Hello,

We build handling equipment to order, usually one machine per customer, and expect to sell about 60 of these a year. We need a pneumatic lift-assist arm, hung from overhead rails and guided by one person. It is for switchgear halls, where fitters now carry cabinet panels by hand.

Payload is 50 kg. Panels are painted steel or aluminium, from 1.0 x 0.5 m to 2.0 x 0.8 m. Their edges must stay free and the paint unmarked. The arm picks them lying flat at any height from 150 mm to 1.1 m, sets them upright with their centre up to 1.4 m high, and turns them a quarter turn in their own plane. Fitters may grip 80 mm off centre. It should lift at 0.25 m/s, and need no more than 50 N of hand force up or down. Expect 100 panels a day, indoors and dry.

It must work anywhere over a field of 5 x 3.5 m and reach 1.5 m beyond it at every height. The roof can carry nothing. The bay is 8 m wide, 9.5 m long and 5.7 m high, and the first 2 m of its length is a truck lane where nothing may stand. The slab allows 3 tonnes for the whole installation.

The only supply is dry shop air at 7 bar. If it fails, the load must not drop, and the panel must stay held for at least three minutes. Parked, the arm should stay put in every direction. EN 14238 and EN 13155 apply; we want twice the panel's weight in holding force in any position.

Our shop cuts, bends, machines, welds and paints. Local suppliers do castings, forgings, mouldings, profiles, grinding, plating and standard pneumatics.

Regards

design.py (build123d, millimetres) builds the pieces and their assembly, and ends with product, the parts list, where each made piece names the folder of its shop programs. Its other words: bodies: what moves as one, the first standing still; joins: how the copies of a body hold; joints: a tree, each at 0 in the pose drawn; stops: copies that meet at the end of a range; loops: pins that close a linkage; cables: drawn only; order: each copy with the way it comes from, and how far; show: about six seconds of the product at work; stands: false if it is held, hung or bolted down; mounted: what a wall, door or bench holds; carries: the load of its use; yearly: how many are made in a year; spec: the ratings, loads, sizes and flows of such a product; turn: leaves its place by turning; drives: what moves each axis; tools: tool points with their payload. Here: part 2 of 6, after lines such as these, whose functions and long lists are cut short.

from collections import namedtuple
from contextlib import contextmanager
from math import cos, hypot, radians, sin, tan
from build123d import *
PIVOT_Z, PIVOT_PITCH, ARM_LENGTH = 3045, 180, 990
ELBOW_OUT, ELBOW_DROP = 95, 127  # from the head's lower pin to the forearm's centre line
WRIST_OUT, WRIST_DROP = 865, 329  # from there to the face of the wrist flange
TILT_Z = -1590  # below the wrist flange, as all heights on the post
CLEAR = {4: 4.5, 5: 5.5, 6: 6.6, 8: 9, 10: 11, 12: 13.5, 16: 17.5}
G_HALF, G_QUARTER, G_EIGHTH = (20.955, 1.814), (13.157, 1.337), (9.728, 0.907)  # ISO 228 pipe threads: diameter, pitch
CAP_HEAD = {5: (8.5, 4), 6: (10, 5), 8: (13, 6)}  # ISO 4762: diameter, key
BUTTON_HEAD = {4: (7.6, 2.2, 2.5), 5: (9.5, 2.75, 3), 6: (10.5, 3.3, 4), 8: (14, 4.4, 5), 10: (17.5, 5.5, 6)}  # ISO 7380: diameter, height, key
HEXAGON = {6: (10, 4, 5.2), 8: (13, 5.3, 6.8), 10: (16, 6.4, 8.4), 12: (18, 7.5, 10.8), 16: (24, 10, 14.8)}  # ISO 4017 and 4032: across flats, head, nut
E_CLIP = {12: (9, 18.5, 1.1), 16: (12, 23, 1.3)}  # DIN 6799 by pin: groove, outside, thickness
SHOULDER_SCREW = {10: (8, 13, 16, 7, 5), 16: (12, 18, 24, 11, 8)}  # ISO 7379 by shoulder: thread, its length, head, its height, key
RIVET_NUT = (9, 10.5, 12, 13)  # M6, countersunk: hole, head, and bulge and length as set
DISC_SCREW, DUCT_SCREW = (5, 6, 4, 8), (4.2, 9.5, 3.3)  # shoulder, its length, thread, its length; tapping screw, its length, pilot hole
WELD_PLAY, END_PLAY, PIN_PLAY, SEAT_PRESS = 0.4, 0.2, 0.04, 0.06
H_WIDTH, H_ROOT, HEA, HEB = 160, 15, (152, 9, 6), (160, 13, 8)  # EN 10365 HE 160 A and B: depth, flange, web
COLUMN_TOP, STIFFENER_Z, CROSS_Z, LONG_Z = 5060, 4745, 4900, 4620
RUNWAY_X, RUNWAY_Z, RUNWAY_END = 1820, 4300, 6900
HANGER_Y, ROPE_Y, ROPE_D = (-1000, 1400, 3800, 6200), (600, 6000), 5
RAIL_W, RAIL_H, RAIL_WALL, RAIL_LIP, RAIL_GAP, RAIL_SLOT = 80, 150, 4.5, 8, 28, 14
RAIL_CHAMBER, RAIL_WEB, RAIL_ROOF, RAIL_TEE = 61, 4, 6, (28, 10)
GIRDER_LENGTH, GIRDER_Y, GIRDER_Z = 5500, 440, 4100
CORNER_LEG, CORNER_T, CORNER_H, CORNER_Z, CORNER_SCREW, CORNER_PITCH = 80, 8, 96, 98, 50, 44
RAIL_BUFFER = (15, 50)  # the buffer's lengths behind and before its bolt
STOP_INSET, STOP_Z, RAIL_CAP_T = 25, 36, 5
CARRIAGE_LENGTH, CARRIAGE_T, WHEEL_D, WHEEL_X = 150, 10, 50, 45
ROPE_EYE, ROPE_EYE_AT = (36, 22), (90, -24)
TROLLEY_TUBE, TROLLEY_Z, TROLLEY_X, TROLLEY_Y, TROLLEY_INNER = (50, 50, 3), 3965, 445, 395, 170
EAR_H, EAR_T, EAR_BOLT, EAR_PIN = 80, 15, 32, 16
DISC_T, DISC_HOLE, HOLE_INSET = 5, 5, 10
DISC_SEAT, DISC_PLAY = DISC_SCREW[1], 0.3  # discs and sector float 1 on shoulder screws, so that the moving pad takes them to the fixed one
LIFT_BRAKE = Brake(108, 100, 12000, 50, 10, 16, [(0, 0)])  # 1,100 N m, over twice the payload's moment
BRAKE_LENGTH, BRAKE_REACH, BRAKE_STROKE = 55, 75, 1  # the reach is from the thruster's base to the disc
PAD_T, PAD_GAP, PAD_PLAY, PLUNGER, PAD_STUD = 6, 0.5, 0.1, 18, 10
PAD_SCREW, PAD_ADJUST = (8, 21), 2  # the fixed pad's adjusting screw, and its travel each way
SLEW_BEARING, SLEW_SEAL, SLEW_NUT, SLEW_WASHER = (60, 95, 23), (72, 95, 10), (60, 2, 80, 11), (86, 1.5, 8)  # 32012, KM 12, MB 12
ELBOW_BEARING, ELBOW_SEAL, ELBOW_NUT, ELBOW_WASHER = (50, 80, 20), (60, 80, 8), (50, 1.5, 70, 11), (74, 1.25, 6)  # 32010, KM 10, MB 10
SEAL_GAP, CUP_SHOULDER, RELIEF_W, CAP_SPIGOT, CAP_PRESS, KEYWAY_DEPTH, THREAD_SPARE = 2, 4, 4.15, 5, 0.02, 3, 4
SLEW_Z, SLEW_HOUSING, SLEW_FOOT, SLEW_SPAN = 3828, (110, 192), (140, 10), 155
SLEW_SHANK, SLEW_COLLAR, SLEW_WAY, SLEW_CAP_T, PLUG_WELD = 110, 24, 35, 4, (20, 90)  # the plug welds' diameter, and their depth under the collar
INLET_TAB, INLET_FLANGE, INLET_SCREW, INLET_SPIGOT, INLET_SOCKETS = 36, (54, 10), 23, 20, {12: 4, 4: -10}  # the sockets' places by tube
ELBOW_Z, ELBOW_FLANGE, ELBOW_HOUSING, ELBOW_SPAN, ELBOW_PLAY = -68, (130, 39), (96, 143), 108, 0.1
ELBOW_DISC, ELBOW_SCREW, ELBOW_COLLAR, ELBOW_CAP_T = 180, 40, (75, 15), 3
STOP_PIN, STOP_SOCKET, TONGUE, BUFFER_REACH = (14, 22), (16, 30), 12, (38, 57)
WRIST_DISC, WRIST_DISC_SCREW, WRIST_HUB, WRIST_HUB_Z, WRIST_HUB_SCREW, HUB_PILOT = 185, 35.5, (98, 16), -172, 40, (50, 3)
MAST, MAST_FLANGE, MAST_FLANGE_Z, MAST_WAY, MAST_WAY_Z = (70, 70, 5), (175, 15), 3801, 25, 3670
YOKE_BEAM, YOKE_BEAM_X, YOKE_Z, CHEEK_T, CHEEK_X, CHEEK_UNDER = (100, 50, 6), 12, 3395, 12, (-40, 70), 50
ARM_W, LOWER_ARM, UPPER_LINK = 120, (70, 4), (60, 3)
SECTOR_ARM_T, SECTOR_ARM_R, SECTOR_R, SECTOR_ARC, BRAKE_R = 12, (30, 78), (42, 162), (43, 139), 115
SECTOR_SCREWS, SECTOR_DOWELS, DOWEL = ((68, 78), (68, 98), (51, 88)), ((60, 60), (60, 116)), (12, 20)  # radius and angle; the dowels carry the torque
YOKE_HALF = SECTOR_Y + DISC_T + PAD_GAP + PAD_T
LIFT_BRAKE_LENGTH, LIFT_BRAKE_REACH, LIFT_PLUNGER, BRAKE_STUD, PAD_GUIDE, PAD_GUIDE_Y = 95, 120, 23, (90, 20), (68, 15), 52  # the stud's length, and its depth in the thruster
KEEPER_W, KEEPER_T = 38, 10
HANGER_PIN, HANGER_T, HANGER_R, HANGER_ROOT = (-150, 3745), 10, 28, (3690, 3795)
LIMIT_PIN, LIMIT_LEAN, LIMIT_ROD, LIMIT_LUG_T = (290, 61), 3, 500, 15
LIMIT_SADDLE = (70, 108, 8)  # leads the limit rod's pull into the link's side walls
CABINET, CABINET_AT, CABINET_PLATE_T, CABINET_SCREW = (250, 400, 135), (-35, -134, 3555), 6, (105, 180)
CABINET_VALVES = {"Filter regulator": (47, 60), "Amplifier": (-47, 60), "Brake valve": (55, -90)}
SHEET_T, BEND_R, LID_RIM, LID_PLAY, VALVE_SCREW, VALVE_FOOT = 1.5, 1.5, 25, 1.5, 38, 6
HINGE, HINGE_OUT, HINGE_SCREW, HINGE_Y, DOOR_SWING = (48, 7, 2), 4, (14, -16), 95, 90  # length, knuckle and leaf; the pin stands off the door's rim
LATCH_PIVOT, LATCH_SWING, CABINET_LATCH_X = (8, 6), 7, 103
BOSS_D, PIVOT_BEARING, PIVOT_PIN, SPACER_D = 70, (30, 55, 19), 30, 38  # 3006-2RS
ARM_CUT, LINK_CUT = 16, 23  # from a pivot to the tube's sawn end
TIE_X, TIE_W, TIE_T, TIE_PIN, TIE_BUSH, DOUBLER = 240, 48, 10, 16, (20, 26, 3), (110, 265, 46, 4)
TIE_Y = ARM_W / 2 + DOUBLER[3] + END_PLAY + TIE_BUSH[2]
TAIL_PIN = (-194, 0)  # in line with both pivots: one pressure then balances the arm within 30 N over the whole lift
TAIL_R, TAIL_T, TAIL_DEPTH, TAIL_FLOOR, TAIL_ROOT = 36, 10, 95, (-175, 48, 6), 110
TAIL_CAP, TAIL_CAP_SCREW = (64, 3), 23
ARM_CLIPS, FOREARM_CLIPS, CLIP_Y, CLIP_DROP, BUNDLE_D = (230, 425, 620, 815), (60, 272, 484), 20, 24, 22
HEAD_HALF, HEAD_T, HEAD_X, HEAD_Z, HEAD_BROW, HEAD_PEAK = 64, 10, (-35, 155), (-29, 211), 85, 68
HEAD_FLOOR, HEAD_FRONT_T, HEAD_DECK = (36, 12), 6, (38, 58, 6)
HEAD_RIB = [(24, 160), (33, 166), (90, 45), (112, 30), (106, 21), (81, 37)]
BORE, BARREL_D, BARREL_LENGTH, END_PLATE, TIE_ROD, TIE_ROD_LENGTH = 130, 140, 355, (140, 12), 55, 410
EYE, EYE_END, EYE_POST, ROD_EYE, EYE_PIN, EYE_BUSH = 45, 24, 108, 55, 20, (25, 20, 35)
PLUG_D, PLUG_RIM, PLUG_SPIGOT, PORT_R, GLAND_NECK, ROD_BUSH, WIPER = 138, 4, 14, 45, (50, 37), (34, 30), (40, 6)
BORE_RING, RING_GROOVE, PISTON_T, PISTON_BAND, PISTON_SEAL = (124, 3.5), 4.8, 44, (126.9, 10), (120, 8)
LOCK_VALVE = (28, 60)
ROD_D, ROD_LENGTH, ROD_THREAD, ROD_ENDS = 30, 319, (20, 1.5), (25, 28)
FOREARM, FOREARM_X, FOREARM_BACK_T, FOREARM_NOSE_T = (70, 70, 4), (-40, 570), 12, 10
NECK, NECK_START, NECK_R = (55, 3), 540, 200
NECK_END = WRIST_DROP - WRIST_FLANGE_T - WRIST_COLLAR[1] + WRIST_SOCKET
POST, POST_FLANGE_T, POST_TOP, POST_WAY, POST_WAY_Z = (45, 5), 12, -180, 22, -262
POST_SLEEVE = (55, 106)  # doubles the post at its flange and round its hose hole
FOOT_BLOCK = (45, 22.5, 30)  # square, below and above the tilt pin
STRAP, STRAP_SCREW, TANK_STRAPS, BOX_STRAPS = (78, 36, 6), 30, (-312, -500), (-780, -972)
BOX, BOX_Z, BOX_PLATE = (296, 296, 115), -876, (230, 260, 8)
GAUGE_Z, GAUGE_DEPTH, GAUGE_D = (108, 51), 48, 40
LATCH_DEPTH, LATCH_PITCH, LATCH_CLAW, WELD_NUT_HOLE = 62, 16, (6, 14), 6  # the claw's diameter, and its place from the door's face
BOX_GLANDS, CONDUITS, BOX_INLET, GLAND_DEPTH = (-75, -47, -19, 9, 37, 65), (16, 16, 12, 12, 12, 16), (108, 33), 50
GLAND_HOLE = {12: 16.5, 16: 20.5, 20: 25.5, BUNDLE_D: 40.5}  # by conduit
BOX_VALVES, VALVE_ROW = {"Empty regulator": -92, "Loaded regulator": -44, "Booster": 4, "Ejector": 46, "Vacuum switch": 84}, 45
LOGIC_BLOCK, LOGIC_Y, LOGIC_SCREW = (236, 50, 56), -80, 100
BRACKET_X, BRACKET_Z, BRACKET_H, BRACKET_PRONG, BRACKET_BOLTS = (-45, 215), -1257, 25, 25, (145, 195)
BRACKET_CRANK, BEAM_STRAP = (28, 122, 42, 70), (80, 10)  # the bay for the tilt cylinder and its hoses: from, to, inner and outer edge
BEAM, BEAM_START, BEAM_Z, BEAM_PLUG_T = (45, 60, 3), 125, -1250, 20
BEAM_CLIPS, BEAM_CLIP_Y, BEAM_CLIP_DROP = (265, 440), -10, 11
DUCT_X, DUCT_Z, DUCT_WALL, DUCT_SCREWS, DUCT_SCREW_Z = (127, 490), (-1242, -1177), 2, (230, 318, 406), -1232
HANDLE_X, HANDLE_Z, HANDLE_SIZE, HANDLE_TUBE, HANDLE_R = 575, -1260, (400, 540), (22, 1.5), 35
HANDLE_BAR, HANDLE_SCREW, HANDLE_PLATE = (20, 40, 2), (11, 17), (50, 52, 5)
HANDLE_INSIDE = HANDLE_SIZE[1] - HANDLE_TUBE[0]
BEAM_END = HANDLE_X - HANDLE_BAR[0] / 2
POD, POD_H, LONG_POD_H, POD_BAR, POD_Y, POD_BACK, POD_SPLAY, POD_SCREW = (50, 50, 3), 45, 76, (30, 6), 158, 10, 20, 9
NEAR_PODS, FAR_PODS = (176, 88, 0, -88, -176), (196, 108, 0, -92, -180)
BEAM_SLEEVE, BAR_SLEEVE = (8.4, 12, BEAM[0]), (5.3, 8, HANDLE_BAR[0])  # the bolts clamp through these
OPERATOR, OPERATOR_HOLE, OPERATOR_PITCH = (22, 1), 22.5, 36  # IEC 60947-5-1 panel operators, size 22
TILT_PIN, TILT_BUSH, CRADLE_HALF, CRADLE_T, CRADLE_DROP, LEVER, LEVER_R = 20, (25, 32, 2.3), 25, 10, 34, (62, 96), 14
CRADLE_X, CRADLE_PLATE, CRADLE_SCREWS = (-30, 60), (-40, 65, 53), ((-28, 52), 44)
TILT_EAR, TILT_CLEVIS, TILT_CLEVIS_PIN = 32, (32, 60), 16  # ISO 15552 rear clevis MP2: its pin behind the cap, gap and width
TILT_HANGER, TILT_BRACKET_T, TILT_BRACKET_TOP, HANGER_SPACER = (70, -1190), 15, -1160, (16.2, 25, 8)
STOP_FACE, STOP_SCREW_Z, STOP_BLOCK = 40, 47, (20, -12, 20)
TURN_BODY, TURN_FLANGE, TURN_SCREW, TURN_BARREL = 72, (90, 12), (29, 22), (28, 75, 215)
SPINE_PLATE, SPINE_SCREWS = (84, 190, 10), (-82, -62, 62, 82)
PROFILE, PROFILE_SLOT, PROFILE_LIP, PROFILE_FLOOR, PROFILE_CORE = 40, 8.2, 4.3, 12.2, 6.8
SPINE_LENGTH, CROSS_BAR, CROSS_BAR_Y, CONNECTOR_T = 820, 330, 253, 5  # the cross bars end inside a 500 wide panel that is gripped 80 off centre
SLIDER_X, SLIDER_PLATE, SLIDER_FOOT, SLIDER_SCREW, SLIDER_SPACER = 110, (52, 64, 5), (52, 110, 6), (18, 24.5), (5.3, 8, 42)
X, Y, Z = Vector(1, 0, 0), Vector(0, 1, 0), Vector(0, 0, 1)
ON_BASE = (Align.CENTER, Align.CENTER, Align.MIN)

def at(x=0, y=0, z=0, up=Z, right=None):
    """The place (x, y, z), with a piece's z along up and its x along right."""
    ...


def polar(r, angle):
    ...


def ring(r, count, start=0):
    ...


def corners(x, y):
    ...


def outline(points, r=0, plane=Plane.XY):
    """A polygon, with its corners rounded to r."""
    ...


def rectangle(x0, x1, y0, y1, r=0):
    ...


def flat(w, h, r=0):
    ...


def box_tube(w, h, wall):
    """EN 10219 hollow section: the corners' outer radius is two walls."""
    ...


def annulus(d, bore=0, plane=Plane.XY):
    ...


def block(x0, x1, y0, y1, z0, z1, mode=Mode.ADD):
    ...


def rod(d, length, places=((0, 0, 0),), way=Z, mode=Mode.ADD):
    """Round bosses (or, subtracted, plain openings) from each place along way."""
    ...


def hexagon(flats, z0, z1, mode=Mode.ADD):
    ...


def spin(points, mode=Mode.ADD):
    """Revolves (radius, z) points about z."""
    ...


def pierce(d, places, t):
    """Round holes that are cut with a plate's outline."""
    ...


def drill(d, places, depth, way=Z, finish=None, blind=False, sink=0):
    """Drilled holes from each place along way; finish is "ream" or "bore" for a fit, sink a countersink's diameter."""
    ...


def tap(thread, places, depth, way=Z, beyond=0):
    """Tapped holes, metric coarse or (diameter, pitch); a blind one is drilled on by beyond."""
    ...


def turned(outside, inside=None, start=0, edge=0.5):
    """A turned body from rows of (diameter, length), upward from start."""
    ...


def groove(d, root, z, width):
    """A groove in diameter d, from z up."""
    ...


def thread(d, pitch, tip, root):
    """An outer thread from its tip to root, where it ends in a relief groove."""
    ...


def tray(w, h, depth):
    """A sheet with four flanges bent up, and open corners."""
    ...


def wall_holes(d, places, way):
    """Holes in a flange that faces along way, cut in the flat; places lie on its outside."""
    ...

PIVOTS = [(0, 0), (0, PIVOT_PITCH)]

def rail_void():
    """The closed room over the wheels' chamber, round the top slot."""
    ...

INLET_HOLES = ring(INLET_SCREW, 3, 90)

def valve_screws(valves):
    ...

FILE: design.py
def make_cabinet_plate():
    with BuildPart() as piece:
        extrude(flat(*CABINET[:2], 6), CABINET_PLATE_T)
        tap(6, corners(*CABINET_SCREW), CABINET_PLATE_T)
        tap(5, valve_screws(CABINET_VALVES), CABINET_PLATE_T)
    return piece.part


CABINET_TOP_PORTS, CABINET_LOW_PORTS, CABINET_INLET, BUNDLE_GLAND = (-90, -55), (-40,), 60, 60  # along the cabinet


def hinges(size):
    """The places of a box's hinges on its -x wall, under their pins: x looks toward the door, z outward."""
    w, _, depth = size
    return [at(-w / 2, s * HINGE_Y, depth + SHEET_T - LID_RIM, -X, Z) for s in (-1, 1)]


CABINET_LATCH = at(CABINET_LATCH_X, -CABINET[1] / 2, CABINET[2] - LATCH_DEPTH, -Y, Z)
BOX_LATCH = at(BOX[0] / 2, 0, BOX[2] - LATCH_DEPTH, X, Z)
LATCH_HOLES, HINGE_HOLES = [(0, 0), (LATCH_PITCH, 0)], [(HINGE_SCREW[1], s * HINGE_SCREW[0]) for s in (-1, 1)]


def door_screws(size, latch):
    """The places of the screws of a box's latch, and then of its hinges."""
    return [latch * Pos(*hole) for hole in LATCH_HOLES] + [hinge * Pos(*hole) for hinge in hinges(size) for hole in HINGE_HOLES]


def weld_nut_holes(size, latch):
    for place in door_screws(size, latch):
        wall_holes(WELD_NUT_HOLE, [place.position], Plane(place).z_dir)


def make_cabinet():
    w, h, depth = CABINET
    with BuildPart() as piece:
        tray(w, h, depth)
        pierce(CLEAR[6], corners(*CABINET_SCREW), SHEET_T)
        pierce(CLEAR[5], valve_screws(CABINET_VALVES), SHEET_T)
        wall_holes(GLAND_HOLE[12], [(x, h / 2, GLAND_DEPTH) for x in CABINET_TOP_PORTS], Y)
        wall_holes(G_HALF[0] + 0.545, [(CABINET_INLET, h / 2, GLAND_DEPTH)], Y)
        wall_holes(GLAND_HOLE[12], [(x, -h / 2, GLAND_DEPTH) for x in CABINET_LOW_PORTS], -Y)
        wall_holes(GLAND_HOLE[BUNDLE_D], [(BUNDLE_GLAND, -h / 2, GLAND_DEPTH)], -Y)
        weld_nut_holes(CABINET, CABINET_LATCH)
    return piece.part


def lid(size, latch):
    """A door, turned over about x, with a hole for its latch's claw."""
    out, (x, y, _), way = SHEET_T + LID_PLAY, latch.position, Plane(latch).z_dir.rotate(Axis.X, 180)
    tray(size[0] + 2 * out, size[1] + 2 * out, LID_RIM)
    wall_holes(LATCH_CLAW[0], [Vector(x, -y, LATCH_CLAW[1]) + way * out], way)


def make_cabinet_door():
    with BuildPart() as piece:
        lid(CABINET, CABINET_LATCH)
    return piece.part


# ================================================================ lift cylinder
def end_plate():
    size, t = END_PLATE
    extrude(flat(size, size, 12), t)
    pierce(CLEAR[10], corners(TIE_ROD, TIE_ROD), t)


def make_cylinder_top_plate():
    with BuildPart() as piece:
        end_plate()
        pierce(LOCK_VALVE[0] + 2, [(0, -PORT_R)], END_PLATE[1])
    return piece.part


def make_cylinder_foot_plate():
    with BuildPart() as piece:
        end_plate()
        pierce(GLAND_NECK[0] + 0.5, [(0, 0)], END_PLATE[1])
        pierce(18, [(-PORT_R, 0)], END_PLATE[1])
    return piece.part


def make_cylinder_eye():
    with BuildPart() as piece:
        extrude(flat(EYE, EYE), EYE_POST + EYE_END)
        drill(EYE_BUSH[0], [(0, -EYE / 2, EYE_POST)], EYE, Y, "ream")
    return piece.part


def make_rod_eye():
    with BuildPart() as piece:
        extrude(flat(EYE, EYE), ROD_EYE + EYE_END)
        drill(EYE_BUSH[0], [(0, -EYE / 2, EYE_END)], EYE, Y, "ream")
        tap(ROD_THREAD, [(0, 0, ROD_EYE + EYE_END)], ROD_ENDS[0] + 4, -Z, beyond=5)
    return piece.part


def make_eye_bush():
    d, shank, flange = EYE_BUSH
    collar = (MAST[1] - EYE) / 2 - END_PLAY
    with BuildPart() as piece:
        turned([(d + 0.06, shank), (flange, collar)], [(EYE_PIN + PIN_PLAY, shank + collar)], -shank)
    return piece.part


def make_barrel():
    with BuildPart() as piece:
        turned([(BARREL_D, BARREL_LENGTH)], [(BORE, BARREL_LENGTH)], edge=1)
    return piece.part


def make_cylinder_head():
    with BuildPart() as piece:
        turned([(BORE - 0.1, PLUG_SPIGOT), (PLUG_D, PLUG_RIM)], start=-PLUG_SPIGOT, edge=1)
        groove(BORE, BORE_RING[0], -(PLUG_SPIGOT + RING_GROOVE) / 2, RING_GROOVE)
        tap(G_HALF, [(0, -PORT_R, PLUG_RIM)], PLUG_RIM + PLUG_SPIGOT, -Z)
        tap(6, [(0, 0, -PLUG_SPIGOT)], 9, beyond=3)
    return piece.part


def make_cylinder_gland():
    length = GLAND_NECK[1] + PLUG_RIM + PLUG_SPIGOT
    with BuildPart() as piece:
        turned([GLAND_NECK, (PLUG_D, PLUG_RIM), (BORE - 0.1, PLUG_SPIGOT)], [WIPER, ROD_BUSH, (ROD_D + 1, length - WIPER[1] - ROD_BUSH[1])], -GLAND_NECK[1] - PLUG_RIM)
        tap(G_QUARTER, [(-PORT_R, 0, -PLUG_RIM)], PLUG_RIM + PLUG_SPIGOT)  # vent
    return piece.part


PISTON_SEAL_Z, PISTON_BAND_Z = 29, 10


def make_piston():
    with BuildPart() as piece:
        turned([(BORE - 0.6, PISTON_T)], edge=1)
        groove(BORE, PISTON_SEAL[0], PISTON_SEAL_Z, PISTON_SEAL[1])
        groove(BORE, PISTON_BAND[0], PISTON_BAND_Z, PISTON_BAND[1])
        tap(ROD_THREAD, [(0, 0, 0)], ROD_ENDS[1] + 3, beyond=4)  # blind, so that no air passes along the thread
    return piece.part


def make_piston_rod():
    (d, pitch), (low, high) = ROD_THREAD, ROD_ENDS
    with BuildPart() as piece:
        turned([(d, low), (ROD_D, ROD_LENGTH), (d, high)], start=-low, edge=1)
        thread(d, pitch, -low, 0)
        thread(d, pitch, ROD_LENGTH + high, ROD_LENGTH)
    return piece.part


# ================================================================ pins and spacers
def pin(d, length, screw):
    """A ground pin with a tapped hole in each end."""
    turned([(d - PIN_PLAY, length)], start=-length / 2, edge=1)
    for s in (-1, 1):
        tap(screw, [(0, 0, s * length / 2)], 2 * screw + 2, Z * -s, beyond=5)


def make_yoke_pin():
    with BuildPart() as piece:
        pin(PIVOT_PIN, 2 * (YOKE_HALF + CHEEK_T), 10)
    return piece.part


def make_head_pin():
    with BuildPart() as piece:
        pin(PIVOT_PIN, 2 * (HEAD_HALF + HEAD_T), 10)
    return piece.part


def make_tie_pin():
    with BuildPart() as piece:
        pin(TIE_PIN, 2 * (TIE_Y + TIE_T + END_PLAY), 8)
    return piece.part


def make_eye_pin():
    with BuildPart() as piece:
        pin(EYE_PIN, MAST[1] + 2 * HANGER_T, 8)
    return piece.part


def make_tilt_pin():
    with BuildPart() as piece:
        pin(TILT_PIN, 2 * (CRADLE_HALF + CRADLE_T), 8)
    return piece.part


def spacer(gap):
    turned([(SPACER_D, gap - END_PLAY)], [(PIVOT_PIN + 0.2, gap - END_PLAY)])


def make_yoke_spacer():
    with BuildPart() as piece:
        spacer(YOKE_HALF - ARM_W / 2)
    return piece.part


def make_head_spacer():
    with BuildPart() as piece:
        spacer(HEAD_HALF - ARM_W / 2)
    return piece.part


def clevis_pin(d, grip):
    """A headed pin with a groove for an E-clip just past its grip."""
    root, _, t = E_CLIP[d]
    turned([(d - 0.06, grip + 5), (d + 6, 3)], start=-grip - 5)
    groove(d, root, -grip - END_PLAY - t - 0.05, t + 0.05)


def make_limit_pin():
    with BuildPart() as piece:
        clevis_pin(16, 32)
    return piece.part


def make_lever_pin():
    with BuildPart() as piece:
        clevis_pin(12, 24)
    return piece.part


def make_hanger_pin():
    with BuildPart() as piece:
        clevis_pin(TILT_CLEVIS_PIN, TILT_CLEVIS[1])
    return piece.part


# ================================================================ parallelogram
def arm_tube(height, wall, cut):
    """A tube along z between two pivots, coped to their bosses; x is the pivots' axis."""
    extrude(box_tube(ARM_W, height, wall).moved(Pos(0, 0, cut)), ARM_LENGTH - 2 * cut)
    rod(BOSS_D, ARM_W, [(-ARM_W / 2, 0, z) for z in (0, ARM_LENGTH)], X, Mode.SUBTRACT)
    drill(TIE_PIN, [(-ARM_W / 2, 0, TIE_X)], ARM_W, X, "ream")


def make_lower_arm():
    with BuildPart() as piece:
        arm_tube(*LOWER_ARM, ARM_CUT)
        tap(4, [(CLIP_Y, -LOWER_ARM[0] / 2, z) for z in ARM_CLIPS], LOWER_ARM[1], Y)
    return piece.part


def make_upper_link():
    with BuildPart() as piece:
        arm_tube(*UPPER_LINK, LINK_CUT)
    return piece.part


PIVOT_SEAT = PIVOT_BEARING[1] - 0.04


def make_pivot_boss():
    _, d, width = PIVOT_BEARING
    with BuildPart() as piece:
        turned([(BOSS_D, ARM_W)], [(PIVOT_SEAT, width), (d - 5, ARM_W - 2 * width), (PIVOT_SEAT, width)], -ARM_W / 2)
    return piece.part


def make_arm_doubler():
    x0, x1, h, t = DOUBLER
    with BuildPart() as piece:
        extrude(rectangle(x0, x1, -h / 2, h / 2, 4), t)
        drill(TIE_PIN, [(TIE_X, 0)], t, finish="ream")
    return piece.part


def make_tail_plate():
    (x, z), under = TAIL_PIN, -LOWER_ARM[0] / 2
    with BuildPart() as piece:
        with BuildSketch():
            add(outline([(TAIL_ROOT, under), (TAIL_ROOT, under - 6), (TAIL_FLOOR[1] + 4, -TAIL_DEPTH), (TAIL_FLOOR[0] - 8, -TAIL_DEPTH), (x - TAIL_R + 4, z - 45),
                         (x - TAIL_R + 4, z), (x, z + 20), (-70, 5), (-25, 20), (0, under)]))
            with Locations(TAIL_PIN):
                Circle(TAIL_R)
            Circle(BOSS_D / 2, mode=Mode.SUBTRACT)
        extrude(amount=TAIL_T)
        drill(EYE_PIN, [TAIL_PIN], TAIL_T, finish="ream")
        tap(5, [(x + dx, z + dz) for dx, dz in ring(TAIL_CAP_SCREW, 3, 30)], TAIL_T)
    return piece.part


def make_tail_floor():
    x0, x1, t = TAIL_FLOOR
    with BuildPart() as piece:
        extrude(rectangle(x0, x1, -MAST[1] / 2, MAST[1] / 2), t)
    return piece.part


def make_tail_cap():
    with BuildPart() as piece:
        extrude(annulus(TAIL_CAP[0]), TAIL_CAP[1])
        pierce(CLEAR[5], ring(TAIL_CAP_SCREW, 3, 30), TAIL_CAP[1])
    return piece.part


def make_tie_link():
    with BuildPart() as piece:
        with BuildSketch():
            SlotCenterPoint((0, PIVOT_PITCH / 2), PIVOTS[1], TIE_W)
        extrude(amount=TIE_T)
        drill(TIE_BUSH[0], PIVOTS, TIE_T, finish="ream")
    return piece.part


SECTOR_HOLES, DOWEL_HOLES = [polar(*place) for place in SECTOR_SCREWS], [polar(*place) for place in SECTOR_DOWELS]


def make_sector_arm():
    inner, outer = SECTOR_ARM_R
    with BuildPart() as piece:
        with BuildSketch():
            add(outline([(0, -20), (100, -20), (100, 20), *[polar(outer, angle) for angle in (55, 75, 95, 115, 135)], polar(inner - 5, 120)]))
            Circle(inner, mode=Mode.SUBTRACT)
        extrude(amount=SECTOR_ARM_T)
        drill(DOWEL[0], DOWEL_HOLES, SECTOR_ARM_T, finish="ream")
        tap(DISC_SCREW[2], SECTOR_HOLES, SECTOR_ARM_T)
    return piece.part


def make_brake_sector():
    (inner, outer), (start, end) = SECTOR_R, SECTOR_ARC
    with BuildPart() as piece:
        with BuildSketch() as sketch:
            add(annulus(2 * outer, 2 * inner))
            add(outline([(0, 0), polar(2 * outer, start), polar(2 * outer, end)]), mode=Mode.INTERSECT)
            fillet(sketch.vertices(), 5)
        extrude(amount=DISC_T)
        pierce(DOWEL[0] + DISC_PLAY, DOWEL_HOLES, DISC_T)
        pierce(DISC_SCREW[0] + 2 * DISC_PLAY, SECTOR_HOLES, DISC_T)
    return piece.part


def make_limit_saddle():
    w, length, t = LIMIT_SADDLE
    with BuildPart() as piece:
        extrude(flat(w, length, 8), t)
    return piece.part


def make_limit_lug():
    base = UPPER_LINK[0] / 2 + LIMIT_SADDLE[2] - LIMIT_PIN[1]
    with BuildPart() as piece:
        with BuildSketch():
            Circle(17)
            add(outline([(-17, 0), (-22, base), (22, base), (17, 0)]))
        extrude(amount=LIMIT_LUG_T)
        drill(16, [(0, 0)], LIMIT_LUG_T, finish="ream")
    return piece.part


# ================================================================ elbow head and forearm
def make_head_side():
    (back, front), (low, high) = HEAD_X, HEAD_Z
    with BuildPart() as piece:
        extrude(outline([(back + 14, low), (front, low), (front, HEAD_BROW), (HEAD_PEAK, high), (back + 16, high), (back, high - 24), (back, low + 20)]), HEAD_T)
        drill(PIVOT_PIN, PIVOTS, HEAD_T, finish="bore")
    return piece.part


def make_head_floor():
    x, t = HEAD_FLOOR
    with BuildPart() as piece:
        extrude(rectangle(x - ELBOW_OUT, HEAD_X[1] - ELBOW_OUT, -HEAD_HALF, HEAD_HALF), t)
        drill(ELBOW_HOUSING[0], [(0, 0)], t, finish="bore")
        tap(8, corners(ELBOW_SCREW, ELBOW_SCREW), t)
    return piece.part


def make_head_front():
    with BuildPart() as piece:
        extrude(rectangle(-HEAD_HALF, HEAD_HALF, HEAD_Z[0] + HEAD_FLOOR[1], HEAD_BROW), HEAD_FRONT_T)
    return piece.part


def make_head_deck():
    x, _, t = HEAD_DECK
    with BuildPart() as piece:
        extrude(rectangle(x - ELBOW_OUT, HEAD_X[1] - HEAD_FRONT_T - ELBOW_OUT, -HEAD_HALF, HEAD_HALF), t)
        drill(ELBOW_HOUSING[0], [(0, 0)], t, finish="bore")
    return piece.part


def make_head_rib():
    with BuildPart() as piece:
        extrude(outline(HEAD_RIB), KEEPER_T)
    return piece.part


def make_forearm():
    (w, h, wall), (start, end) = FOREARM, FOREARM_X
    with BuildPart() as piece:
        extrude(box_tube(w, h, wall), end - start)
        drill(ELBOW_BEARING[0], [(0, -h / 2, -start)], h, Y)
        tap(4, [(0, -h / 2, x - start) for x in FOREARM_CLIPS], wall, Y)
    return piece.part


def make_forearm_back():
    """Closes the tube; its tongue carries the buffer that meets the stop pin at both ends of the elbow's swing."""
    with BuildPart() as piece:
        with BuildSketch():
            add(flat(*FOREARM[:2], 2 * FOREARM[2]))
            add(rectangle(-TONGUE / 2, TONGUE / 2, 0, FOREARM[1] / 2 + TONGUE, 2))
        extrude(amount=FOREARM_BACK_T)
    return piece.part


def make_forearm_nose():
    with BuildPart() as piece:
        extrude(flat(*FOREARM[:2], 2 * FOREARM[2]), FOREARM_NOSE_T)
        pierce(NECK[0] + WELD_PLAY, [(0, 0)], FOREARM_NOSE_T)
    return piece.part


def make_gooseneck():
    d, wall = NECK
    with BuildPart() as piece:
        with BuildLine(Plane.XZ):
            FilletPolyline((NECK_START, 0), (WRIST_OUT, 0), (WRIST_OUT, -NECK_END), radius=NECK_R)
        sweep(annulus(d, d - 2 * wall, Plane.YZ.offset(NECK_START)))
    return piece.part


# ================================================================ post and control box
POST_END = TILT_Z + FOOT_BLOCK[2]


def make_post():
    d, wall = POST
    with BuildPart() as piece:
        extrude(annulus(d, d - 2 * wall), POST_TOP - POST_END)
        drill(POST_WAY, [(0, -d / 2, POST_WAY_Z - POST_END)], d / 3, Y)  # the hoses from the wrist leave here
    return piece.part


def make_post_sleeve():
    d, length = POST_SLEEVE
    with BuildPart() as piece:
        turned([POST_SLEEVE], [(POST[0] + WELD_PLAY, length)], -length)
        drill(POST_WAY, [(0, -d / 2, POST_WAY_Z - WRIST_HUB_Z + POST_FLANGE_T)], d / 4, Y)
    return piece.part


def make_post_flange():
    recess = HUB_PILOT[1] + 1
    with BuildPart() as piece:
        turned([(WRIST_HUB[0], POST_FLANGE_T)], [(POST[0] + WELD_PLAY, POST_FLANGE_T - recess), (HUB_PILOT[0], recess)])
        drill(CLEAR[8], ring(WRIST_HUB_SCREW, 4), POST_FLANGE_T)
    return piece.part


def make_post_strap():
    w, h, t = STRAP
    with BuildPart() as piece:
        extrude(flat(w, h, 6), t)
        pierce(CLEAR[6], [(-STRAP_SCREW, 0), (STRAP_SCREW, 0)], t)
    return piece.part


def make_post_foot():
    size, below, above = FOOT_BLOCK
    with BuildPart() as piece:
        extrude(flat(size, size), below + above)
        drill(TILT_BUSH[0], [(0, -size / 2, below)], size, Y, "ream")
    return piece.part


def make_stop_block():
    size, back, front = STOP_BLOCK
    with BuildPart() as piece:
        extrude(flat(size, size), front - back)
        tap(8, [(0, 0)], front - back)
    return piece.part


BOX_SCREWS = [(s * STRAP_SCREW, z - BOX_Z) for z in BOX_STRAPS for s in (-1, 1)]
LOGIC_HOLES = corners(LOGIC_SCREW, VALVE_SCREW)
BOX_VALVE_HOLES = [(x, VALVE_ROW + s * VALVE_SCREW) for x in BOX_VALVES.values() for s in (-1, 1)] + [(x, LOGIC_Y + y) for x, y in LOGIC_HOLES]


def make_control_box():
    w, h, depth = BOX
    with BuildPart() as piece:
        tray(w, h, depth)
        pierce(CLEAR[6], BOX_SCREWS, SHEET_T)
        wall_holes(GAUGE_D, [(w / 2, z, GAUGE_DEPTH) for z in GAUGE_Z], X)
        for x, d in zip(BOX_GLANDS, CONDUITS):
            wall_holes(GLAND_HOLE[d], [(x, -h / 2, GLAND_DEPTH)], -Y)
        wall_holes(GLAND_HOLE[20], [(BOX_INLET[0], h / 2, BOX_INLET[1])], Y)
        weld_nut_holes(BOX, BOX_LATCH)
    return piece.part


def make_control_box_door():
    with BuildPart() as piece:
        lid(BOX, BOX_LATCH)
    return piece.part


def make_valve_plate():
    w, h, t = BOX_PLATE
    with BuildPart() as piece:
        extrude(flat(w, h, 6), t)
        tap(6, BOX_SCREWS, t)
        tap(5, BOX_VALVE_HOLES, t)
    return piece.part


# ================================================================ handle
def make_handle_bracket():
    """A level plate, welded all round the post and cranked past the tilt cylinder to the side of the handle's beam."""
    (back, tip), (start, end, inner, outer), side = BRACKET_X, BRACKET_CRANK, BEAM[0] / 2
    prong, rim = side + BRACKET_PRONG, POST[0] / 2 + TILT_BRACKET_T + 5
    with BuildPart() as piece:
        extrude(outline([(back, 22), (back, -22), (-10, -outer), (end, -outer), (end + 45, -prong), (tip, -prong), (tip, -side), (end, -side), (end - 15, -inner),
                         (start + 8, -inner), (start, 8 - inner), (start, rim), (-25, rim)]), BRACKET_H)
        pierce(POST[0] + WELD_PLAY, [(0, 0)], BRACKET_H)
        tap(8, [(x, -side, BRACKET_H / 2) for x in BRACKET_BOLTS], 18, -Y, beyond=3)
    return piece.part


def make_beam_strap():
    (length, t), middle = BEAM_STRAP, sum(BRACKET_BOLTS) / 2
    with BuildPart() as piece:
        extrude(rectangle(middle - length / 2, middle + length / 2, -BRACKET_H / 2, BRACKET_H / 2, 4), t)
        pierce(CLEAR[8], [(x, 0) for x in BRACKET_BOLTS], t)
    return piece.part


def make_tilt_bracket():
    """A gusset that stands on the handle's bracket, and is welded up both sides to the post; y = 0 at the cylinder's pin."""
    x, r = TILT_HANGER[0], TILT_CLEVIS_PIN + 1
    low, high = BRACKET_Z + BRACKET_H / 2 - TILT_HANGER[1], TILT_BRACKET_TOP - TILT_HANGER[1]
    with BuildPart() as piece:
        with BuildSketch():
            add(outline([(-20, low), (BRACKET_CRANK[0] - 2, low), (BRACKET_CRANK[0] - 2, -r - 6), (BRACKET_CRANK[0] + 4, -r), (x, -r), (x, r), (20, high), (-20, high)]))
            with Locations((x, 0)):
                Circle(r)
        extrude(amount=TILT_BRACKET_T)
        drill(TILT_CLEVIS_PIN, [(x, 0)], TILT_BRACKET_T, finish="ream")
    return piece.part

def make_handle_beam():
    (w, h, wall), length = BEAM, BEAM_END - BEAM_START
    with BuildPart() as piece:
        extrude(box_tube(w, h, wall), length)
        drill(BEAM_SLEEVE[1] + END_PLAY, [(-w / 2, BRACKET_Z - BEAM_Z, x - BEAM_START) for x in BRACKET_BOLTS], w, X)
        drill(CLEAR[6], [(-w / 2, 0, length - BEAM_PLUG_T / 2)], w, X)
        tap(4, [(BEAM_CLIP_Y, -h / 2, x - BEAM_START) for x in BEAM_CLIPS], wall, Y)
        for s in (-1, 1):
            drill(DUCT_SCREW[2], [(s * w / 2, DUCT_SCREW_Z - BEAM_Z, x - BEAM_START) for x in DUCT_SCREWS], wall, X * -s)
    return piece.part


def make_beam_plug():
    w, h, wall = BEAM
    with BuildPart() as piece:
        extrude(flat(w - 2 * wall - END_PLAY, h - 2 * wall - END_PLAY, wall + 1), BEAM_PLUG_T)
        tap(5, corners(*HANDLE_SCREW), BEAM_PLUG_T)
        tap(6, [(wall + END_PLAY / 2 - w / 2, 0, BEAM_PLUG_T / 2)], w - 2 * wall - END_PLAY, X)
    return piece.part


def duct_section():
    inner, height = BEAM[0] / 2, DUCT_Z[1] - DUCT_Z[0]
    half = [(inner, -DUCT_WALL), (inner, -height), (inner + DUCT_WALL, -height), (inner + DUCT_WALL, 0)]
    return outline(half + [(-x, y) for x, y in half[::-1]])


def make_hose_duct():
    with BuildPart() as piece:
        extrude(duct_section(), DUCT_X[1] - DUCT_X[0])
        for s in (-1, 1):
            drill(CLEAR[4], [(s * (BEAM[0] / 2 + DUCT_WALL), DUCT_SCREW_Z - DUCT_Z[1], x - DUCT_X[0]) for x in DUCT_SCREWS], DUCT_WALL, X * -s)
    return piece.part


def make_handle_bow():
    (w, h), (d, wall) = HANDLE_SIZE, HANDLE_TUBE
    with BuildPart() as piece:
        with BuildLine():
            FilletPolyline((0, h / 2), (w / 2, h / 2), (w / 2, -h / 2), (0, -h / 2), radius=HANDLE_R)
        sweep(annulus(d, d - 2 * wall, Plane((0, h / 2, 0), z_dir=X)))
    return piece.part


def make_handle_bar():
    middle = HANDLE_INSIDE / 2 + BEAM_Z - HANDLE_Z
    with BuildPart() as piece:
        extrude(box_tube(*HANDLE_BAR), HANDLE_INSIDE)
        drill(BAR_SLEEVE[1] + END_PLAY, [(-HANDLE_BAR[0] / 2, y, middle + z) for y, z in corners(*HANDLE_SCREW)], HANDLE_BAR[0], X)
    return piece.part


def make_handle_plate():
    w, h, t = HANDLE_PLATE
    with BuildPart() as piece:
        extrude(flat(w, h, 4), t)
        pierce(CLEAR[5], corners(*HANDLE_SCREW), t)
    return piece.part


def pod_bar(heights):
    extrude(flat(*POD_BAR), HANDLE_INSIDE)
    drill(CLEAR[6], [(-POD_SCREW, -POD_BAR[1] / 2, HANDLE_INSIDE / 2 + z) for z in heights], POD_BAR[1], Y)


def make_near_pod_bar():
    with BuildPart() as piece:
        pod_bar(NEAR_PODS)
    return piece.part


def make_far_pod_bar():
    with BuildPart() as piece:
        pod_bar(FAR_PODS)
    return piece.part


def pod(height, operators):
    """A length of square tube: operators on its +x side, the fixing screw on +y, hoses through the plugs in its ends."""
    w, _, wall = POD
    extrude(box_tube(*POD), height / 2, both=True)
    drill(OPERATOR_HOLE, [(w / 2, 0, z) for z in operators], wall, -X)
    drill(CLEAR[6], [(0, w / 2, 0)], wall, -Y)


def make_pod():
    with BuildPart() as piece:
        pod(POD_H, [0])
    return piece.part


def make_long_pod():
    with BuildPart() as piece:
        pod(LONG_POD_H, [-OPERATOR_PITCH / 2, OPERATOR_PITCH / 2])
    return piece.part


# ================================================================ tilt head and gripper
def make_cradle_cheek():
    """Its finger meets the screw that sets the gripper level."""
    (back, front), low, top = CRADLE_X, -CRADLE_DROP, STOP_SCREW_Z + 9
    with BuildPart() as piece:
        extrude(outline([(back, low), (front, low), (front, top - 10), (front - 10, top), (STOP_FACE, top), (STOP_FACE, 34), (STOP_FACE - 8, 26), (back + 12, 26), (back, 12)]), CRADLE_T)
        drill(TILT_PIN, [(0, 0)], CRADLE_T, finish="ream")
    return piece.part


def make_cradle_lever():
    (back, front), low, (x, z) = CRADLE_X, -CRADLE_DROP, LEVER
    with BuildPart() as piece:
        with BuildSketch():
            add(outline([(back, low), (front, low), (x + LEVER_R, z), (x - LEVER_R, z), (22, 26), (back + 12, 26), (back, 12)]))
            with Locations(LEVER):
                Circle(LEVER_R)
        extrude(amount=CRADLE_T)
        drill(TILT_PIN, [(0, 0)], CRADLE_T, finish="ream")
        drill(12, [LEVER], CRADLE_T, finish="ream")
    return piece.part


CRADLE_HOLES = [(x, s * CRADLE_SCREWS[1]) for x in CRADLE_SCREWS[0] for s in (-1, 1)]


def make_cradle_plate():
    x0, x1, half = CRADLE_PLATE
    with BuildPart() as piece:
        extrude(rectangle(x0, x1, -half, half, 5), CRADLE_T)
        drill(CLEAR[8], CRADLE_HOLES, CRADLE_T)
    return piece.part


def make_spine_plate():
    w, length, t = SPINE_PLATE
    with BuildPart() as piece:
        extrude(flat(w, length, 10), t)
        pierce(CLEAR[8], corners(*TURN_SCREW) + [(0, y) for y in SPINE_SCREWS], t)
    return piece.part


def slotted_section():
    """40 x 40 machine profile with four slots 8."""
    face = PROFILE / 2
    half = [(PROFILE_SLOT / 2, face), (PROFILE_SLOT / 2, face - PROFILE_LIP), (10, face - PROFILE_LIP), (10, face - 6.5), (4.3, face - PROFILE_FLOOR)]
    with BuildSketch() as sketch:
        Rectangle(PROFILE, PROFILE)
        chamfer(sketch.vertices(), 1.5)
        with PolarLocations(0, 4):
            add(outline(half + [(-x, y) for x, y in half[::-1]]), mode=Mode.SUBTRACT)
        RegularPolygon(2.5, 12, mode=Mode.SUBTRACT)
    return sketch.sketch


def slotted_bar(length):
    extrude(slotted_section(), length)
    for z, way in ((0, Z), (length, -Z)):
        drill(PROFILE_CORE, [(0, 0, z)], 14, way, blind=True)  # for the end cap's peg


def make_spine():
    with BuildPart() as piece:
        slotted_bar(SPINE_LENGTH)
    return piece.part


def make_cross_bar():
    with BuildPart() as piece:
        slotted_bar(CROSS_BAR)
    return piece.part


def make_slider_plate():
    """Rides on the cross bar, where a star knob and a slot nut clamp it."""
    w, length, t = SLIDER_PLATE
    with BuildPart() as piece:
        extrude(flat(w, length, 5), t)
        pierce(CLEAR[8], [(0, 0)], t)
        pierce(CLEAR[5], corners(*SLIDER_SCREW), t)
    return piece.part


def make_slider_foot():
    w, length, t = SLIDER_FOOT
    with BuildPart() as piece:
        extrude(flat(w, length, 10), t)
        pierce(CLEAR[5], corners(*SLIDER_SCREW), t)
    return piece.part


# ================================================================ bought parts, drawn simply
def shank(d, length):
    spin([(0, 0), (d / 2, 0), (d / 2, 0.6 - length), (d / 2 - 0.6, -length), (0, -length)])


def cap_screw(d, length):
    head, key = CAP_HEAD[d]
    with BuildPart() as piece:
        shank(d, length)
        spin([(0, 0), (head / 2, 0), (head / 2, 0.9 * d), (head / 2 - 0.1 * d, d), (0, d)])
        hexagon(key, 0.45 * d, d, Mode.SUBTRACT)
    return piece.part


def button_screw(d, length):
    head, height, key = BUTTON_HEAD[d]
    with BuildPart() as piece:
        shank(d, length)
        spin([(0, 0), (head / 2, 0), (head / 2, 0.15 * height), (0.45 * head, 0.4 * height), (0.6 * key, height), (0, height)])
        hexagon(key, 0.4 * height, height, Mode.SUBTRACT)
    return piece.part


def hex_bolt(d, length):
    flats, height, _ = HEXAGON[d]
    with BuildPart() as piece:
        shank(d, length)
        hexagon(flats, 0, height)
    return piece.part


def shoulder_screw(shoulder, length):
    (d, stud, head, height, key), r = SHOULDER_SCREW[shoulder], (shoulder - PIN_PLAY) / 2
    with BuildPart() as piece:
        spin([(0, -stud), (d / 2, -stud), (d / 2, 0), (r, 0), (r, length), (head / 2, length), (head / 2, length + height), (0, length + height)])
        hexagon(key, length + 0.4 * height, length + height, Mode.SUBTRACT)
    return piece.part


def disc_screw():
    shoulder, length, d, stud = DISC_SCREW
    with BuildPart() as piece:
        spin([(0, -stud), (d / 2, -stud), (d / 2, 0), (shoulder / 2, 0), (shoulder / 2, length), (4.5, length), (4.5, length + 4), (0, length + 4)])
        hexagon(2.5, length + 1.5, length + 4, Mode.SUBTRACT)
    return piece.part


def tapping_screw():
    d, length, _ = DUCT_SCREW
    return revolved((0, -length), (0.4, -length), (d / 2, 0.8 * d - length), (d / 2, 0), (4, 0), (4, 2), (2.6, 3.5), (0, 3.5))


def studding(d, length):
    with BuildPart() as piece:
        shank(d, length)
    return piece.part


def nut(d, insert=0):
    flats, _, height = HEXAGON[d]
    with BuildPart() as piece:
        hexagon(flats, 0, height)
        if insert:
            spin([(0, height), (0.47 * flats, height), (0.4 * flats, height + insert), (0, height + insert)])
        pierce(d, [(0, 0)], height + insert)
    return piece.part


def thin_nut(d, flats, height):
    with BuildPart() as piece:
        hexagon(flats, 0, height)
        pierce(d, [(0, 0)], height)
    return piece.part


def rivet_nut():
    """As set; z = 0 is the outside of the rail's wall."""
    (r, head, bulge), length, t = (d / 2 for d in RIVET_NUT[:3]), RIVET_NUT[3], RAIL_WALL
    return revolved((3, 0), (head, 0), (r, r - head), (r, -t), (bulge, -t), (bulge, -t - 1.5), (r, -t - 1.5), (r, -length), (3, -length))


def revolved(*points):
    with BuildPart() as piece:
        spin(list(points))
    return piece.part


def sleeve(bore, d, length):
    return revolved((bore / 2, 0), (d / 2, 0), (d / 2, length), (bore / 2, length))


def dowel(d, length):
    r = d / 2 + 0.008  # m6
    return revolved((0, 0), (r - 0.5, 0), (r, 2), (r, length - 2), (r - 0.5, length), (0, length))


def flanged_bush(bore, d, length, flange, t):
    return revolved((bore / 2, -length), (d / 2, -length), (d / 2, 0), (flange / 2, 0), (flange / 2, t), (bore / 2, t))


def e_clip(root, d, t):
    with BuildPart() as piece:
        extrude(annulus(d, root), t)
        block(0, d, -0.42 * root, 0.42 * root, 0, t, Mode.SUBTRACT)
    return piece.part


def o_ring(bore, cord):
    with BuildPart() as piece:
        Torus((bore + cord) / 2, cord / 2)
    return piece.part


def raceway(bore, d, width):
    """Where a taper bearing's rollers meet its cup: the large and the small end."""
    return (0.44 * d + 0.04 * bore, 0.24 * width), (d / 2 - CUP_SHOULDER - 2.5, width - 1)


def bearing_cone(bore, d, width):
    large, small = raceway(bore, d, width)
    return revolved((bore / 2 + 1, 0), (bore / 2 + 7, 0), large, small, (bore / 2 + 4, width), (bore / 2, width), (bore / 2, 1))


def bearing_cup(bore, d, width):
    large, small = raceway(bore, d, width)
    return revolved((large[0] + 0.02, large[1]), (d / 2, large[1]), (d / 2, width - 1), (d / 2 - 1, width), (small[0] + 0.02, width), (small[0] + 0.02, small[1]))


def inner_ring(bore, d, width):
    r = (bore + d) / 4
    return revolved((bore / 2, 0), (r - 1, 0), (r - 1, 3), (r + 2, 5), (r + 2, width - 5), (r - 1, width - 3), (r - 1, width), (bore / 2, width))


def outer_ring(bore, d, width):
    r = (bore + d) / 4 + 0.02
    return revolved((r - 1, 0), (d / 2 - 1, 0), (d / 2, 1), (d / 2, width - 1), (d / 2 - 1, width), (r - 1, width), (r - 1, width - 2.98), (r + 2, width - 4.98), (r + 2, 4.98), (r - 1, 2.98))


def lip_seal(bore, d, width):
    return revolved((bore / 2 + 1, 0), (d / 2, 0), (d / 2, width), (d / 2 - 2, width), (d / 2 - 2, 2), (bore / 2 + 3, 2), (bore / 2 + 3, width - 1), (bore / 2, width - 2))


def piston_seal():
    """A U-ring; its thin lips look up, toward the pressure."""
    root, bore, h = PISTON_SEAL[0] / 2, BORE / 2, PISTON_SEAL[1] - 1
    return revolved((root, 0), (bore - 0.5, 0), (bore - 0.5, 3), (bore + 0.15, h - 0.5), (bore - 0.6, h), (bore - 1.8, 3), (root + 1.8, 3), (root + 0.9, h), (root, h))


def locknut(nut, washer):
    """DIN 981."""
    d, _, outside, height = nut
    with BuildPart() as piece:
        spin([(d / 2, 0), (outside / 2 - 4, 0), (outside / 2, 2), (outside / 2, height), (d / 2, height)])
        with PolarLocations(outside / 2, 4):
            Box(5, washer[2] - 1, height, align=ON_BASE, mode=Mode.SUBTRACT)
    return piece.part


def tab_washer(nut, washer):
    """DIN 5406: its inner tab lies in the keyway, and one outer tab is bent up into the nut once the bearings are set."""
    (d, _, outside, _), (tips, t, slot) = nut, washer
    root, tab = outside / 2 - 2.4, slot - 1.5
    with BuildPart() as piece:
        extrude(annulus(2 * root + 1, d + END_PLAY), t)
        block(d / 2 - KEYWAY_DEPTH + 0.5, root - 1, (END_PLAY - slot) / 2, (slot - END_PLAY) / 2, 0, t)
        with PolarLocations(root - 1, 11, 30, 330):
            Box(tips / 2 - root + 1, tab, t, align=(Align.MIN, Align.CENTER, Align.MIN))
        block(root, root + t, -tab / 2, tab / 2, 0, t + 5)
    return piece.part


def tee_block(length, top):
    """Lies along x in a rail's top slot, whose face is at z = top."""
    block(-length / 2, length / 2, 1 - RAIL_TEE[0] / 2, RAIL_TEE[0] / 2 - 1, top - RAIL_ROOF - RAIL_TEE[1] + 1, top - RAIL_ROOF)
    block(-length / 2, length / 2, 0.5 - RAIL_SLOT / 2, RAIL_SLOT / 2 - 0.5, top - RAIL_ROOF, top)


def rail_hanger():
    beam, half, flange = LONG_Z - HEB[0] / 2 - RUNWAY_Z - RAIL_H, H_WIDTH / 2, HEB[1]
    with BuildPart() as piece:
        tee_block(90, 0)
        block(-45, 45, -30, 30, 0, 10)
        rod(24, beam - 12)
        hexagon(32, 10, 26)
        hexagon(32, beam - 30, beam - 12)
        block(-30, 30, -half - 35, half + 35, beam - 12, beam)
        for s in (-1, 1):
            block(-22, 22, *sorted((s * half, s * (half + 35))), beam, beam + flange)
            block(-22, 22, *sorted((s * (half - 25), s * (half + 35))), beam + flange, beam + flange + 14)
            rod(20, 62, [(0, s * (half + 16), beam - 24)])
    return piece.part


def rail_joint():
    with BuildPart() as piece:
        tee_block(300, 0)
        block(-150, 150, -30, 30, 0, 10)
        rod(18, 8, [(x, 0, 10) for x in (-110, -40, 40, 110)])
    return piece.part


def carriage(drop):
    """Four wheels in the rail, four counter-rollers under its lips; the origin lies on the rail's underside."""
    half, t = CARRIAGE_LENGTH / 2, CARRIAGE_T / 2
    block(-half, half, -t, t, -drop, RAIL_CHAMBER - 6)
    for x in (-WHEEL_X, WHEEL_X):
        rod(14, 56, [(x, -28, RAIL_LIP + WHEEL_D / 2)], Y)
        rod(WHEEL_D, 18, [(x, y, RAIL_LIP + WHEEL_D / 2) for y in (-33, 15)], Y)
        rod(10, 56, [(1.25 * x, -28, -14.5)], Y)
        rod(28, 14, [(1.25 * x, y, -14.5) for y in (-30, 16)], Y)
        rod(RAIL_GAP - 0.6, RAIL_LIP - 1, [(1.35 * x, 0, 0.5)])


def trolley_carriage(eye=False):
    bolt, t = TROLLEY_Z + EAR_BOLT - GIRDER_Z, CARRIAGE_T / 2
    with BuildPart() as piece:
        carriage(32)
        extrude(outline([(-24, -30), (24, -30), (24, bolt), (12, bolt - 22), (-12, bolt - 22), (-24, bolt)], plane=Plane.XZ), t, both=True)
        rod(11, CARRIAGE_T + 6, [(x, -t - 3, -17) for x in (-20, 0, 20)], Y)
        rod(EAR_PIN + END_PLAY, CARRIAGE_T, [(0, -t, bolt)], Y, Mode.SUBTRACT)
        if eye:
            extrude(annulus(*ROPE_EYE, Plane((ROPE_EYE_AT[0], 0, ROPE_EYE_AT[1]), z_dir=Y)), t - 1, both=True)
    return piece.part


def rope_clip():
    """DIN 741; both falls of the rope run through it along z."""
    with BuildPart() as piece:
        block(0, 9, -11, 11, -6, 6)
        extrude(flat(20, 14, 6), 2.5, both=True)
        rod(8, 6, [(9, y, 0) for y in (-5.5, 5.5)], X)
        extrude(flat(2 * ROPE_D + END_PLAY, ROPE_D + END_PLAY, 2), 6, both=True, mode=Mode.SUBTRACT)
    return piece.part


def bridge_carriage():
    top = GIRDER_Z + RAIL_H - RUNWAY_Z
    with BuildPart() as piece:
        carriage(-top - 12)
        block(-38, 38, -55, 55, top, top + 12)
        block(1 - RAIL_TEE[0] / 2, RAIL_TEE[0] / 2 - 1, -55, 55, top - RAIL_ROOF - RAIL_TEE[1] + 1, top - RAIL_ROOF)
        block(0.5 - RAIL_SLOT / 2, RAIL_SLOT / 2 - 0.5, -55, 55, top - RAIL_ROOF, top)
        rod(18, 10, [(0, y, top + 12) for y in (-40, 40)])
    return piece.part


def rail_nut():
    with BuildPart() as piece:
        block(-15, 15, 1 - RAIL_TEE[0] / 2, RAIL_TEE[0] / 2 - 1, 1 - RAIL_ROOF - RAIL_TEE[1], -RAIL_ROOF)
        rod(8, 20, way=-Z, mode=Mode.SUBTRACT)
    return piece.part


def rail_buffer():
    """Lies on the lips and fills the chamber. Its bolt lies along z, in a bonded steel sleeve; the carriage comes from +x."""
    back, front = RAIL_BUFFER
    with BuildPart() as piece:
        extrude(rectangle(-back, front, RAIL_LIP - STOP_Z, RAIL_CHAMBER - STOP_Z - 0.5, 4), RAIL_W - 2 * RAIL_WALL - 1)
        pierce(12.5, [(0, 0)], RAIL_W)
    return piece.part


def rail_cap():
    with BuildPart() as piece:
        extrude(rectangle(-RAIL_W / 2, RAIL_W / 2, 0, RAIL_H, 3), RAIL_CAP_T)
        extrude(offset(rail_void(), 0.04, kind=Kind.INTERSECTION, mode=Mode.PRIVATE), -14)
    return piece.part


def corner_bracket():
    half = CORNER_H / 2
    with BuildPart() as piece:
        block(0, CORNER_LEG, 0, CORNER_T, -half, half)
        block(0, CORNER_T, 0, CORNER_LEG, -half, half)
        for z in (-half, half - 5):
            extrude(outline([(0, 0), (CORNER_LEG, 0), (CORNER_LEG, CORNER_T), (CORNER_T, CORNER_LEG), (0, CORNER_LEG)], plane=Plane.XY.offset(z)), 5)
        for z in (-CORNER_PITCH / 2, CORNER_PITCH / 2):
            rod(CLEAR[6], CORNER_T, [(CORNER_SCREW, 0, z)], Y, Mode.SUBTRACT)
            rod(CLEAR[6], CORNER_T, [(0, CORNER_SCREW, z)], X, Mode.SUBTRACT)
    return piece.part


SPINDLE_TOP = SLEW_Z + SLEW_SEAL[2] + SEAL_GAP + SLEW_SPAN + SLEW_NUT[3] + THREAD_SPARE
INLET_SEAT = SLEW_Z + SLEW_HOUSING[1] + SLEW_CAP_T - SPINDLE_TOP


def inlet_body():
    with BuildPart() as piece:
        spin([(10.03, INLET_SEAT), (19, INLET_SEAT), (19, 62), (15, 68), (0, 68), (0, 60), (10.03, 60), (10.03, 38.1), (13.03, 38.1), (13.03, 29.9), (10.03, 29.9)])
        block(-9, 9, -INLET_TAB - 8, -16, INLET_SEAT, INLET_SEAT + 3)
        rod(CLEAR[6], 3, [(0, -INLET_TAB, INLET_SEAT)], mode=Mode.SUBTRACT)
        rod(18, 22, [(14, 0, 55)], X)
        rod(12, 36, [(0, 0, 55)], X, Mode.SUBTRACT)
        rod(10, 14, [(0, -15, 42)], -Y)  # pilot port
    return piece.part


def inlet_stem():
    """Both hoses are plugged into its foot above the spindle; it is then lowered without turning, and screwed down by its flange."""
    r, t, spigot = INLET_FLANGE[0] / 2, INLET_FLANGE[1], (SLEW_WAY - 0.6) / 2
    with BuildPart() as piece:
        spin([(0, -INLET_SPIGOT), (spigot - 1, -INLET_SPIGOT), (spigot, 1 - INLET_SPIGOT), (spigot, 0), (r, 0), (r, t), (10, t), (10, 30), (13, 30), (13, 38), (10, 38), (10, 50), (0, 50)])
        pierce(CLEAR[4], INLET_HOLES, t)
        for d, x in INLET_SOCKETS.items():
            pierce(d, [(x, 0, -INLET_SPIGOT)], INLET_SPIGOT - 2)
        pierce(9, [(INLET_SOCKETS[12], 0, -2)], 52)
    return piece.part


BRAKE_PISTON = (24, 34)  # heights of the piston in its thruster
PAD_FOOT, LIFT_PAD_FOOT = BRAKE_REACH - BRAKE_STROKE - PLUNGER, LIFT_BRAKE_REACH - BRAKE_STROKE - LIFT_PLUNGER
BRAKE_PORT_Z, BRAKE_FITTING, LIFT_BRAKE_PORT = 10, 10, -47


def thruster_room(brake, length):
    rod(brake.bore, 20, [(0, 0, BRAKE_PISTON[0])], mode=Mode.SUBTRACT)
    rod(2 * brake.stud + 0.06, length, [(0, 0, BRAKE_PISTON[0])], mode=Mode.SUBTRACT)


def brake_cylinder(brake):
    with BuildPart() as piece:
        extrude(flat(brake.size, brake.size, 5), BRAKE_LENGTH)
        pierce(brake.screw + 0.3, brake.screws, BRAKE_LENGTH)
        with PolarLocations(brake.size / 2, 4):
            Box(4, 5, BRAKE_LENGTH, align=ON_BASE, mode=Mode.SUBTRACT)  # sensor slots
        rod(9, BRAKE_FITTING + 2, [(0, brake.size / 2 - 2, BRAKE_PORT_Z)], Y)
        thruster_room(brake, BRAKE_LENGTH)
    return piece.part


def lift_brake_cylinder():
    with BuildPart() as piece:
        turned([(LIFT_BRAKE.size, LIFT_BRAKE_LENGTH)], edge=2)
        rod(9, BRAKE_FITTING, [(LIFT_BRAKE_PORT, 0, 0)], -Z)
        pierce(LIFT_BRAKE.screw, LIFT_BRAKE.screws, BRAKE_STUD[1] + 1)
        thruster_room(LIFT_BRAKE, LIFT_BRAKE_LENGTH)
    return piece.part


def brake_piston(brake, end):
    (low, high), r, hole = BRAKE_PISTON, brake.bore / 2 - PIN_PLAY, brake.stud / 2
    return revolved((0, low), (r, low), (r, high), (2 * hole, high), (2 * hole, end), (hole, end), (hole, end - PAD_STUD - 4), (0, end - PAD_STUD - 4))


def on_stud(d, height, stud=6, length=6):
    """A pad or buffer on a stud."""
    return revolved((0, -length), (stud / 2, -length), (stud / 2, 0), (d / 2, 0), (d / 2, height - 0.5), (d / 2 - 0.5, height), (0, height))


def adjusting_pad(brake):
    with BuildPart() as piece:
        add(on_stud(brake.pad - PAD_PLAY, PAD_T, *PAD_SCREW))
        hexagon(4, -PAD_SCREW[1], 4 - PAD_SCREW[1], Mode.SUBTRACT)
    return piece.part


LOCK_PORT, LOCK_PILOT = (-26, 0, 42), (0, 0, LOCK_VALVE[1] + 8)
CHECK_PORTS = {6: (18, 0, 10), 4: (16, 0, 21)}  # by tube: the line, and the pilot from the opposite line


def lock_valve():
    """Screws into the cylinder's head; its hose socket swivels round its body."""
    (d, height), r = LOCK_VALVE, G_HALF[0] / 2
    with BuildPart() as piece:
        spin([(0, -14), (r, -14), (r, 0), (d / 2, 0), (d / 2, height - 7), (0, height - 7)])
        hexagon(22, height - 7, height)
        rod(9, 10, [LOCK_PILOT], -Z)
        rod(18, 16, [LOCK_PORT], X)
        rod(9, -LOCK_PORT[0], [LOCK_PORT], X, Mode.SUBTRACT)
        pierce(11, [(0, 0, -14)], LOCK_PORT[2] + 20)
    return piece.part


def check_valve():
    with BuildPart() as piece:
        shank(G_EIGHTH[0], 6)
        rod(16, 26)
        hexagon(13, 26, 30)
        for d, mouth in CHECK_PORTS.items():
            rod(d + 5, 14, [mouth], -X)
    return piece.part


def fitting(d, body, length, tube, stud=6):
    """A straight push-in fitting."""
    with BuildPart() as piece:
        spin([(tube / 4, -stud), (d / 2, -stud), (d / 2, 0), (0.48 * body, 0), (0.48 * body, length - 2), (0.4 * body, length), (tube / 2, length), (tube / 2, 4), (tube / 4, 4)])
        extrude(annulus(body, tube, Plane.XY.offset(length - 6)), 2)
    return piece.part


def silencer():
    r = G_QUARTER[0] / 2
    return revolved((0, -9), (r, -9), (r, 0), (8.5, 0), (8.5, 14), (14, 16), (14, 66), (11, 70), (0, 70))
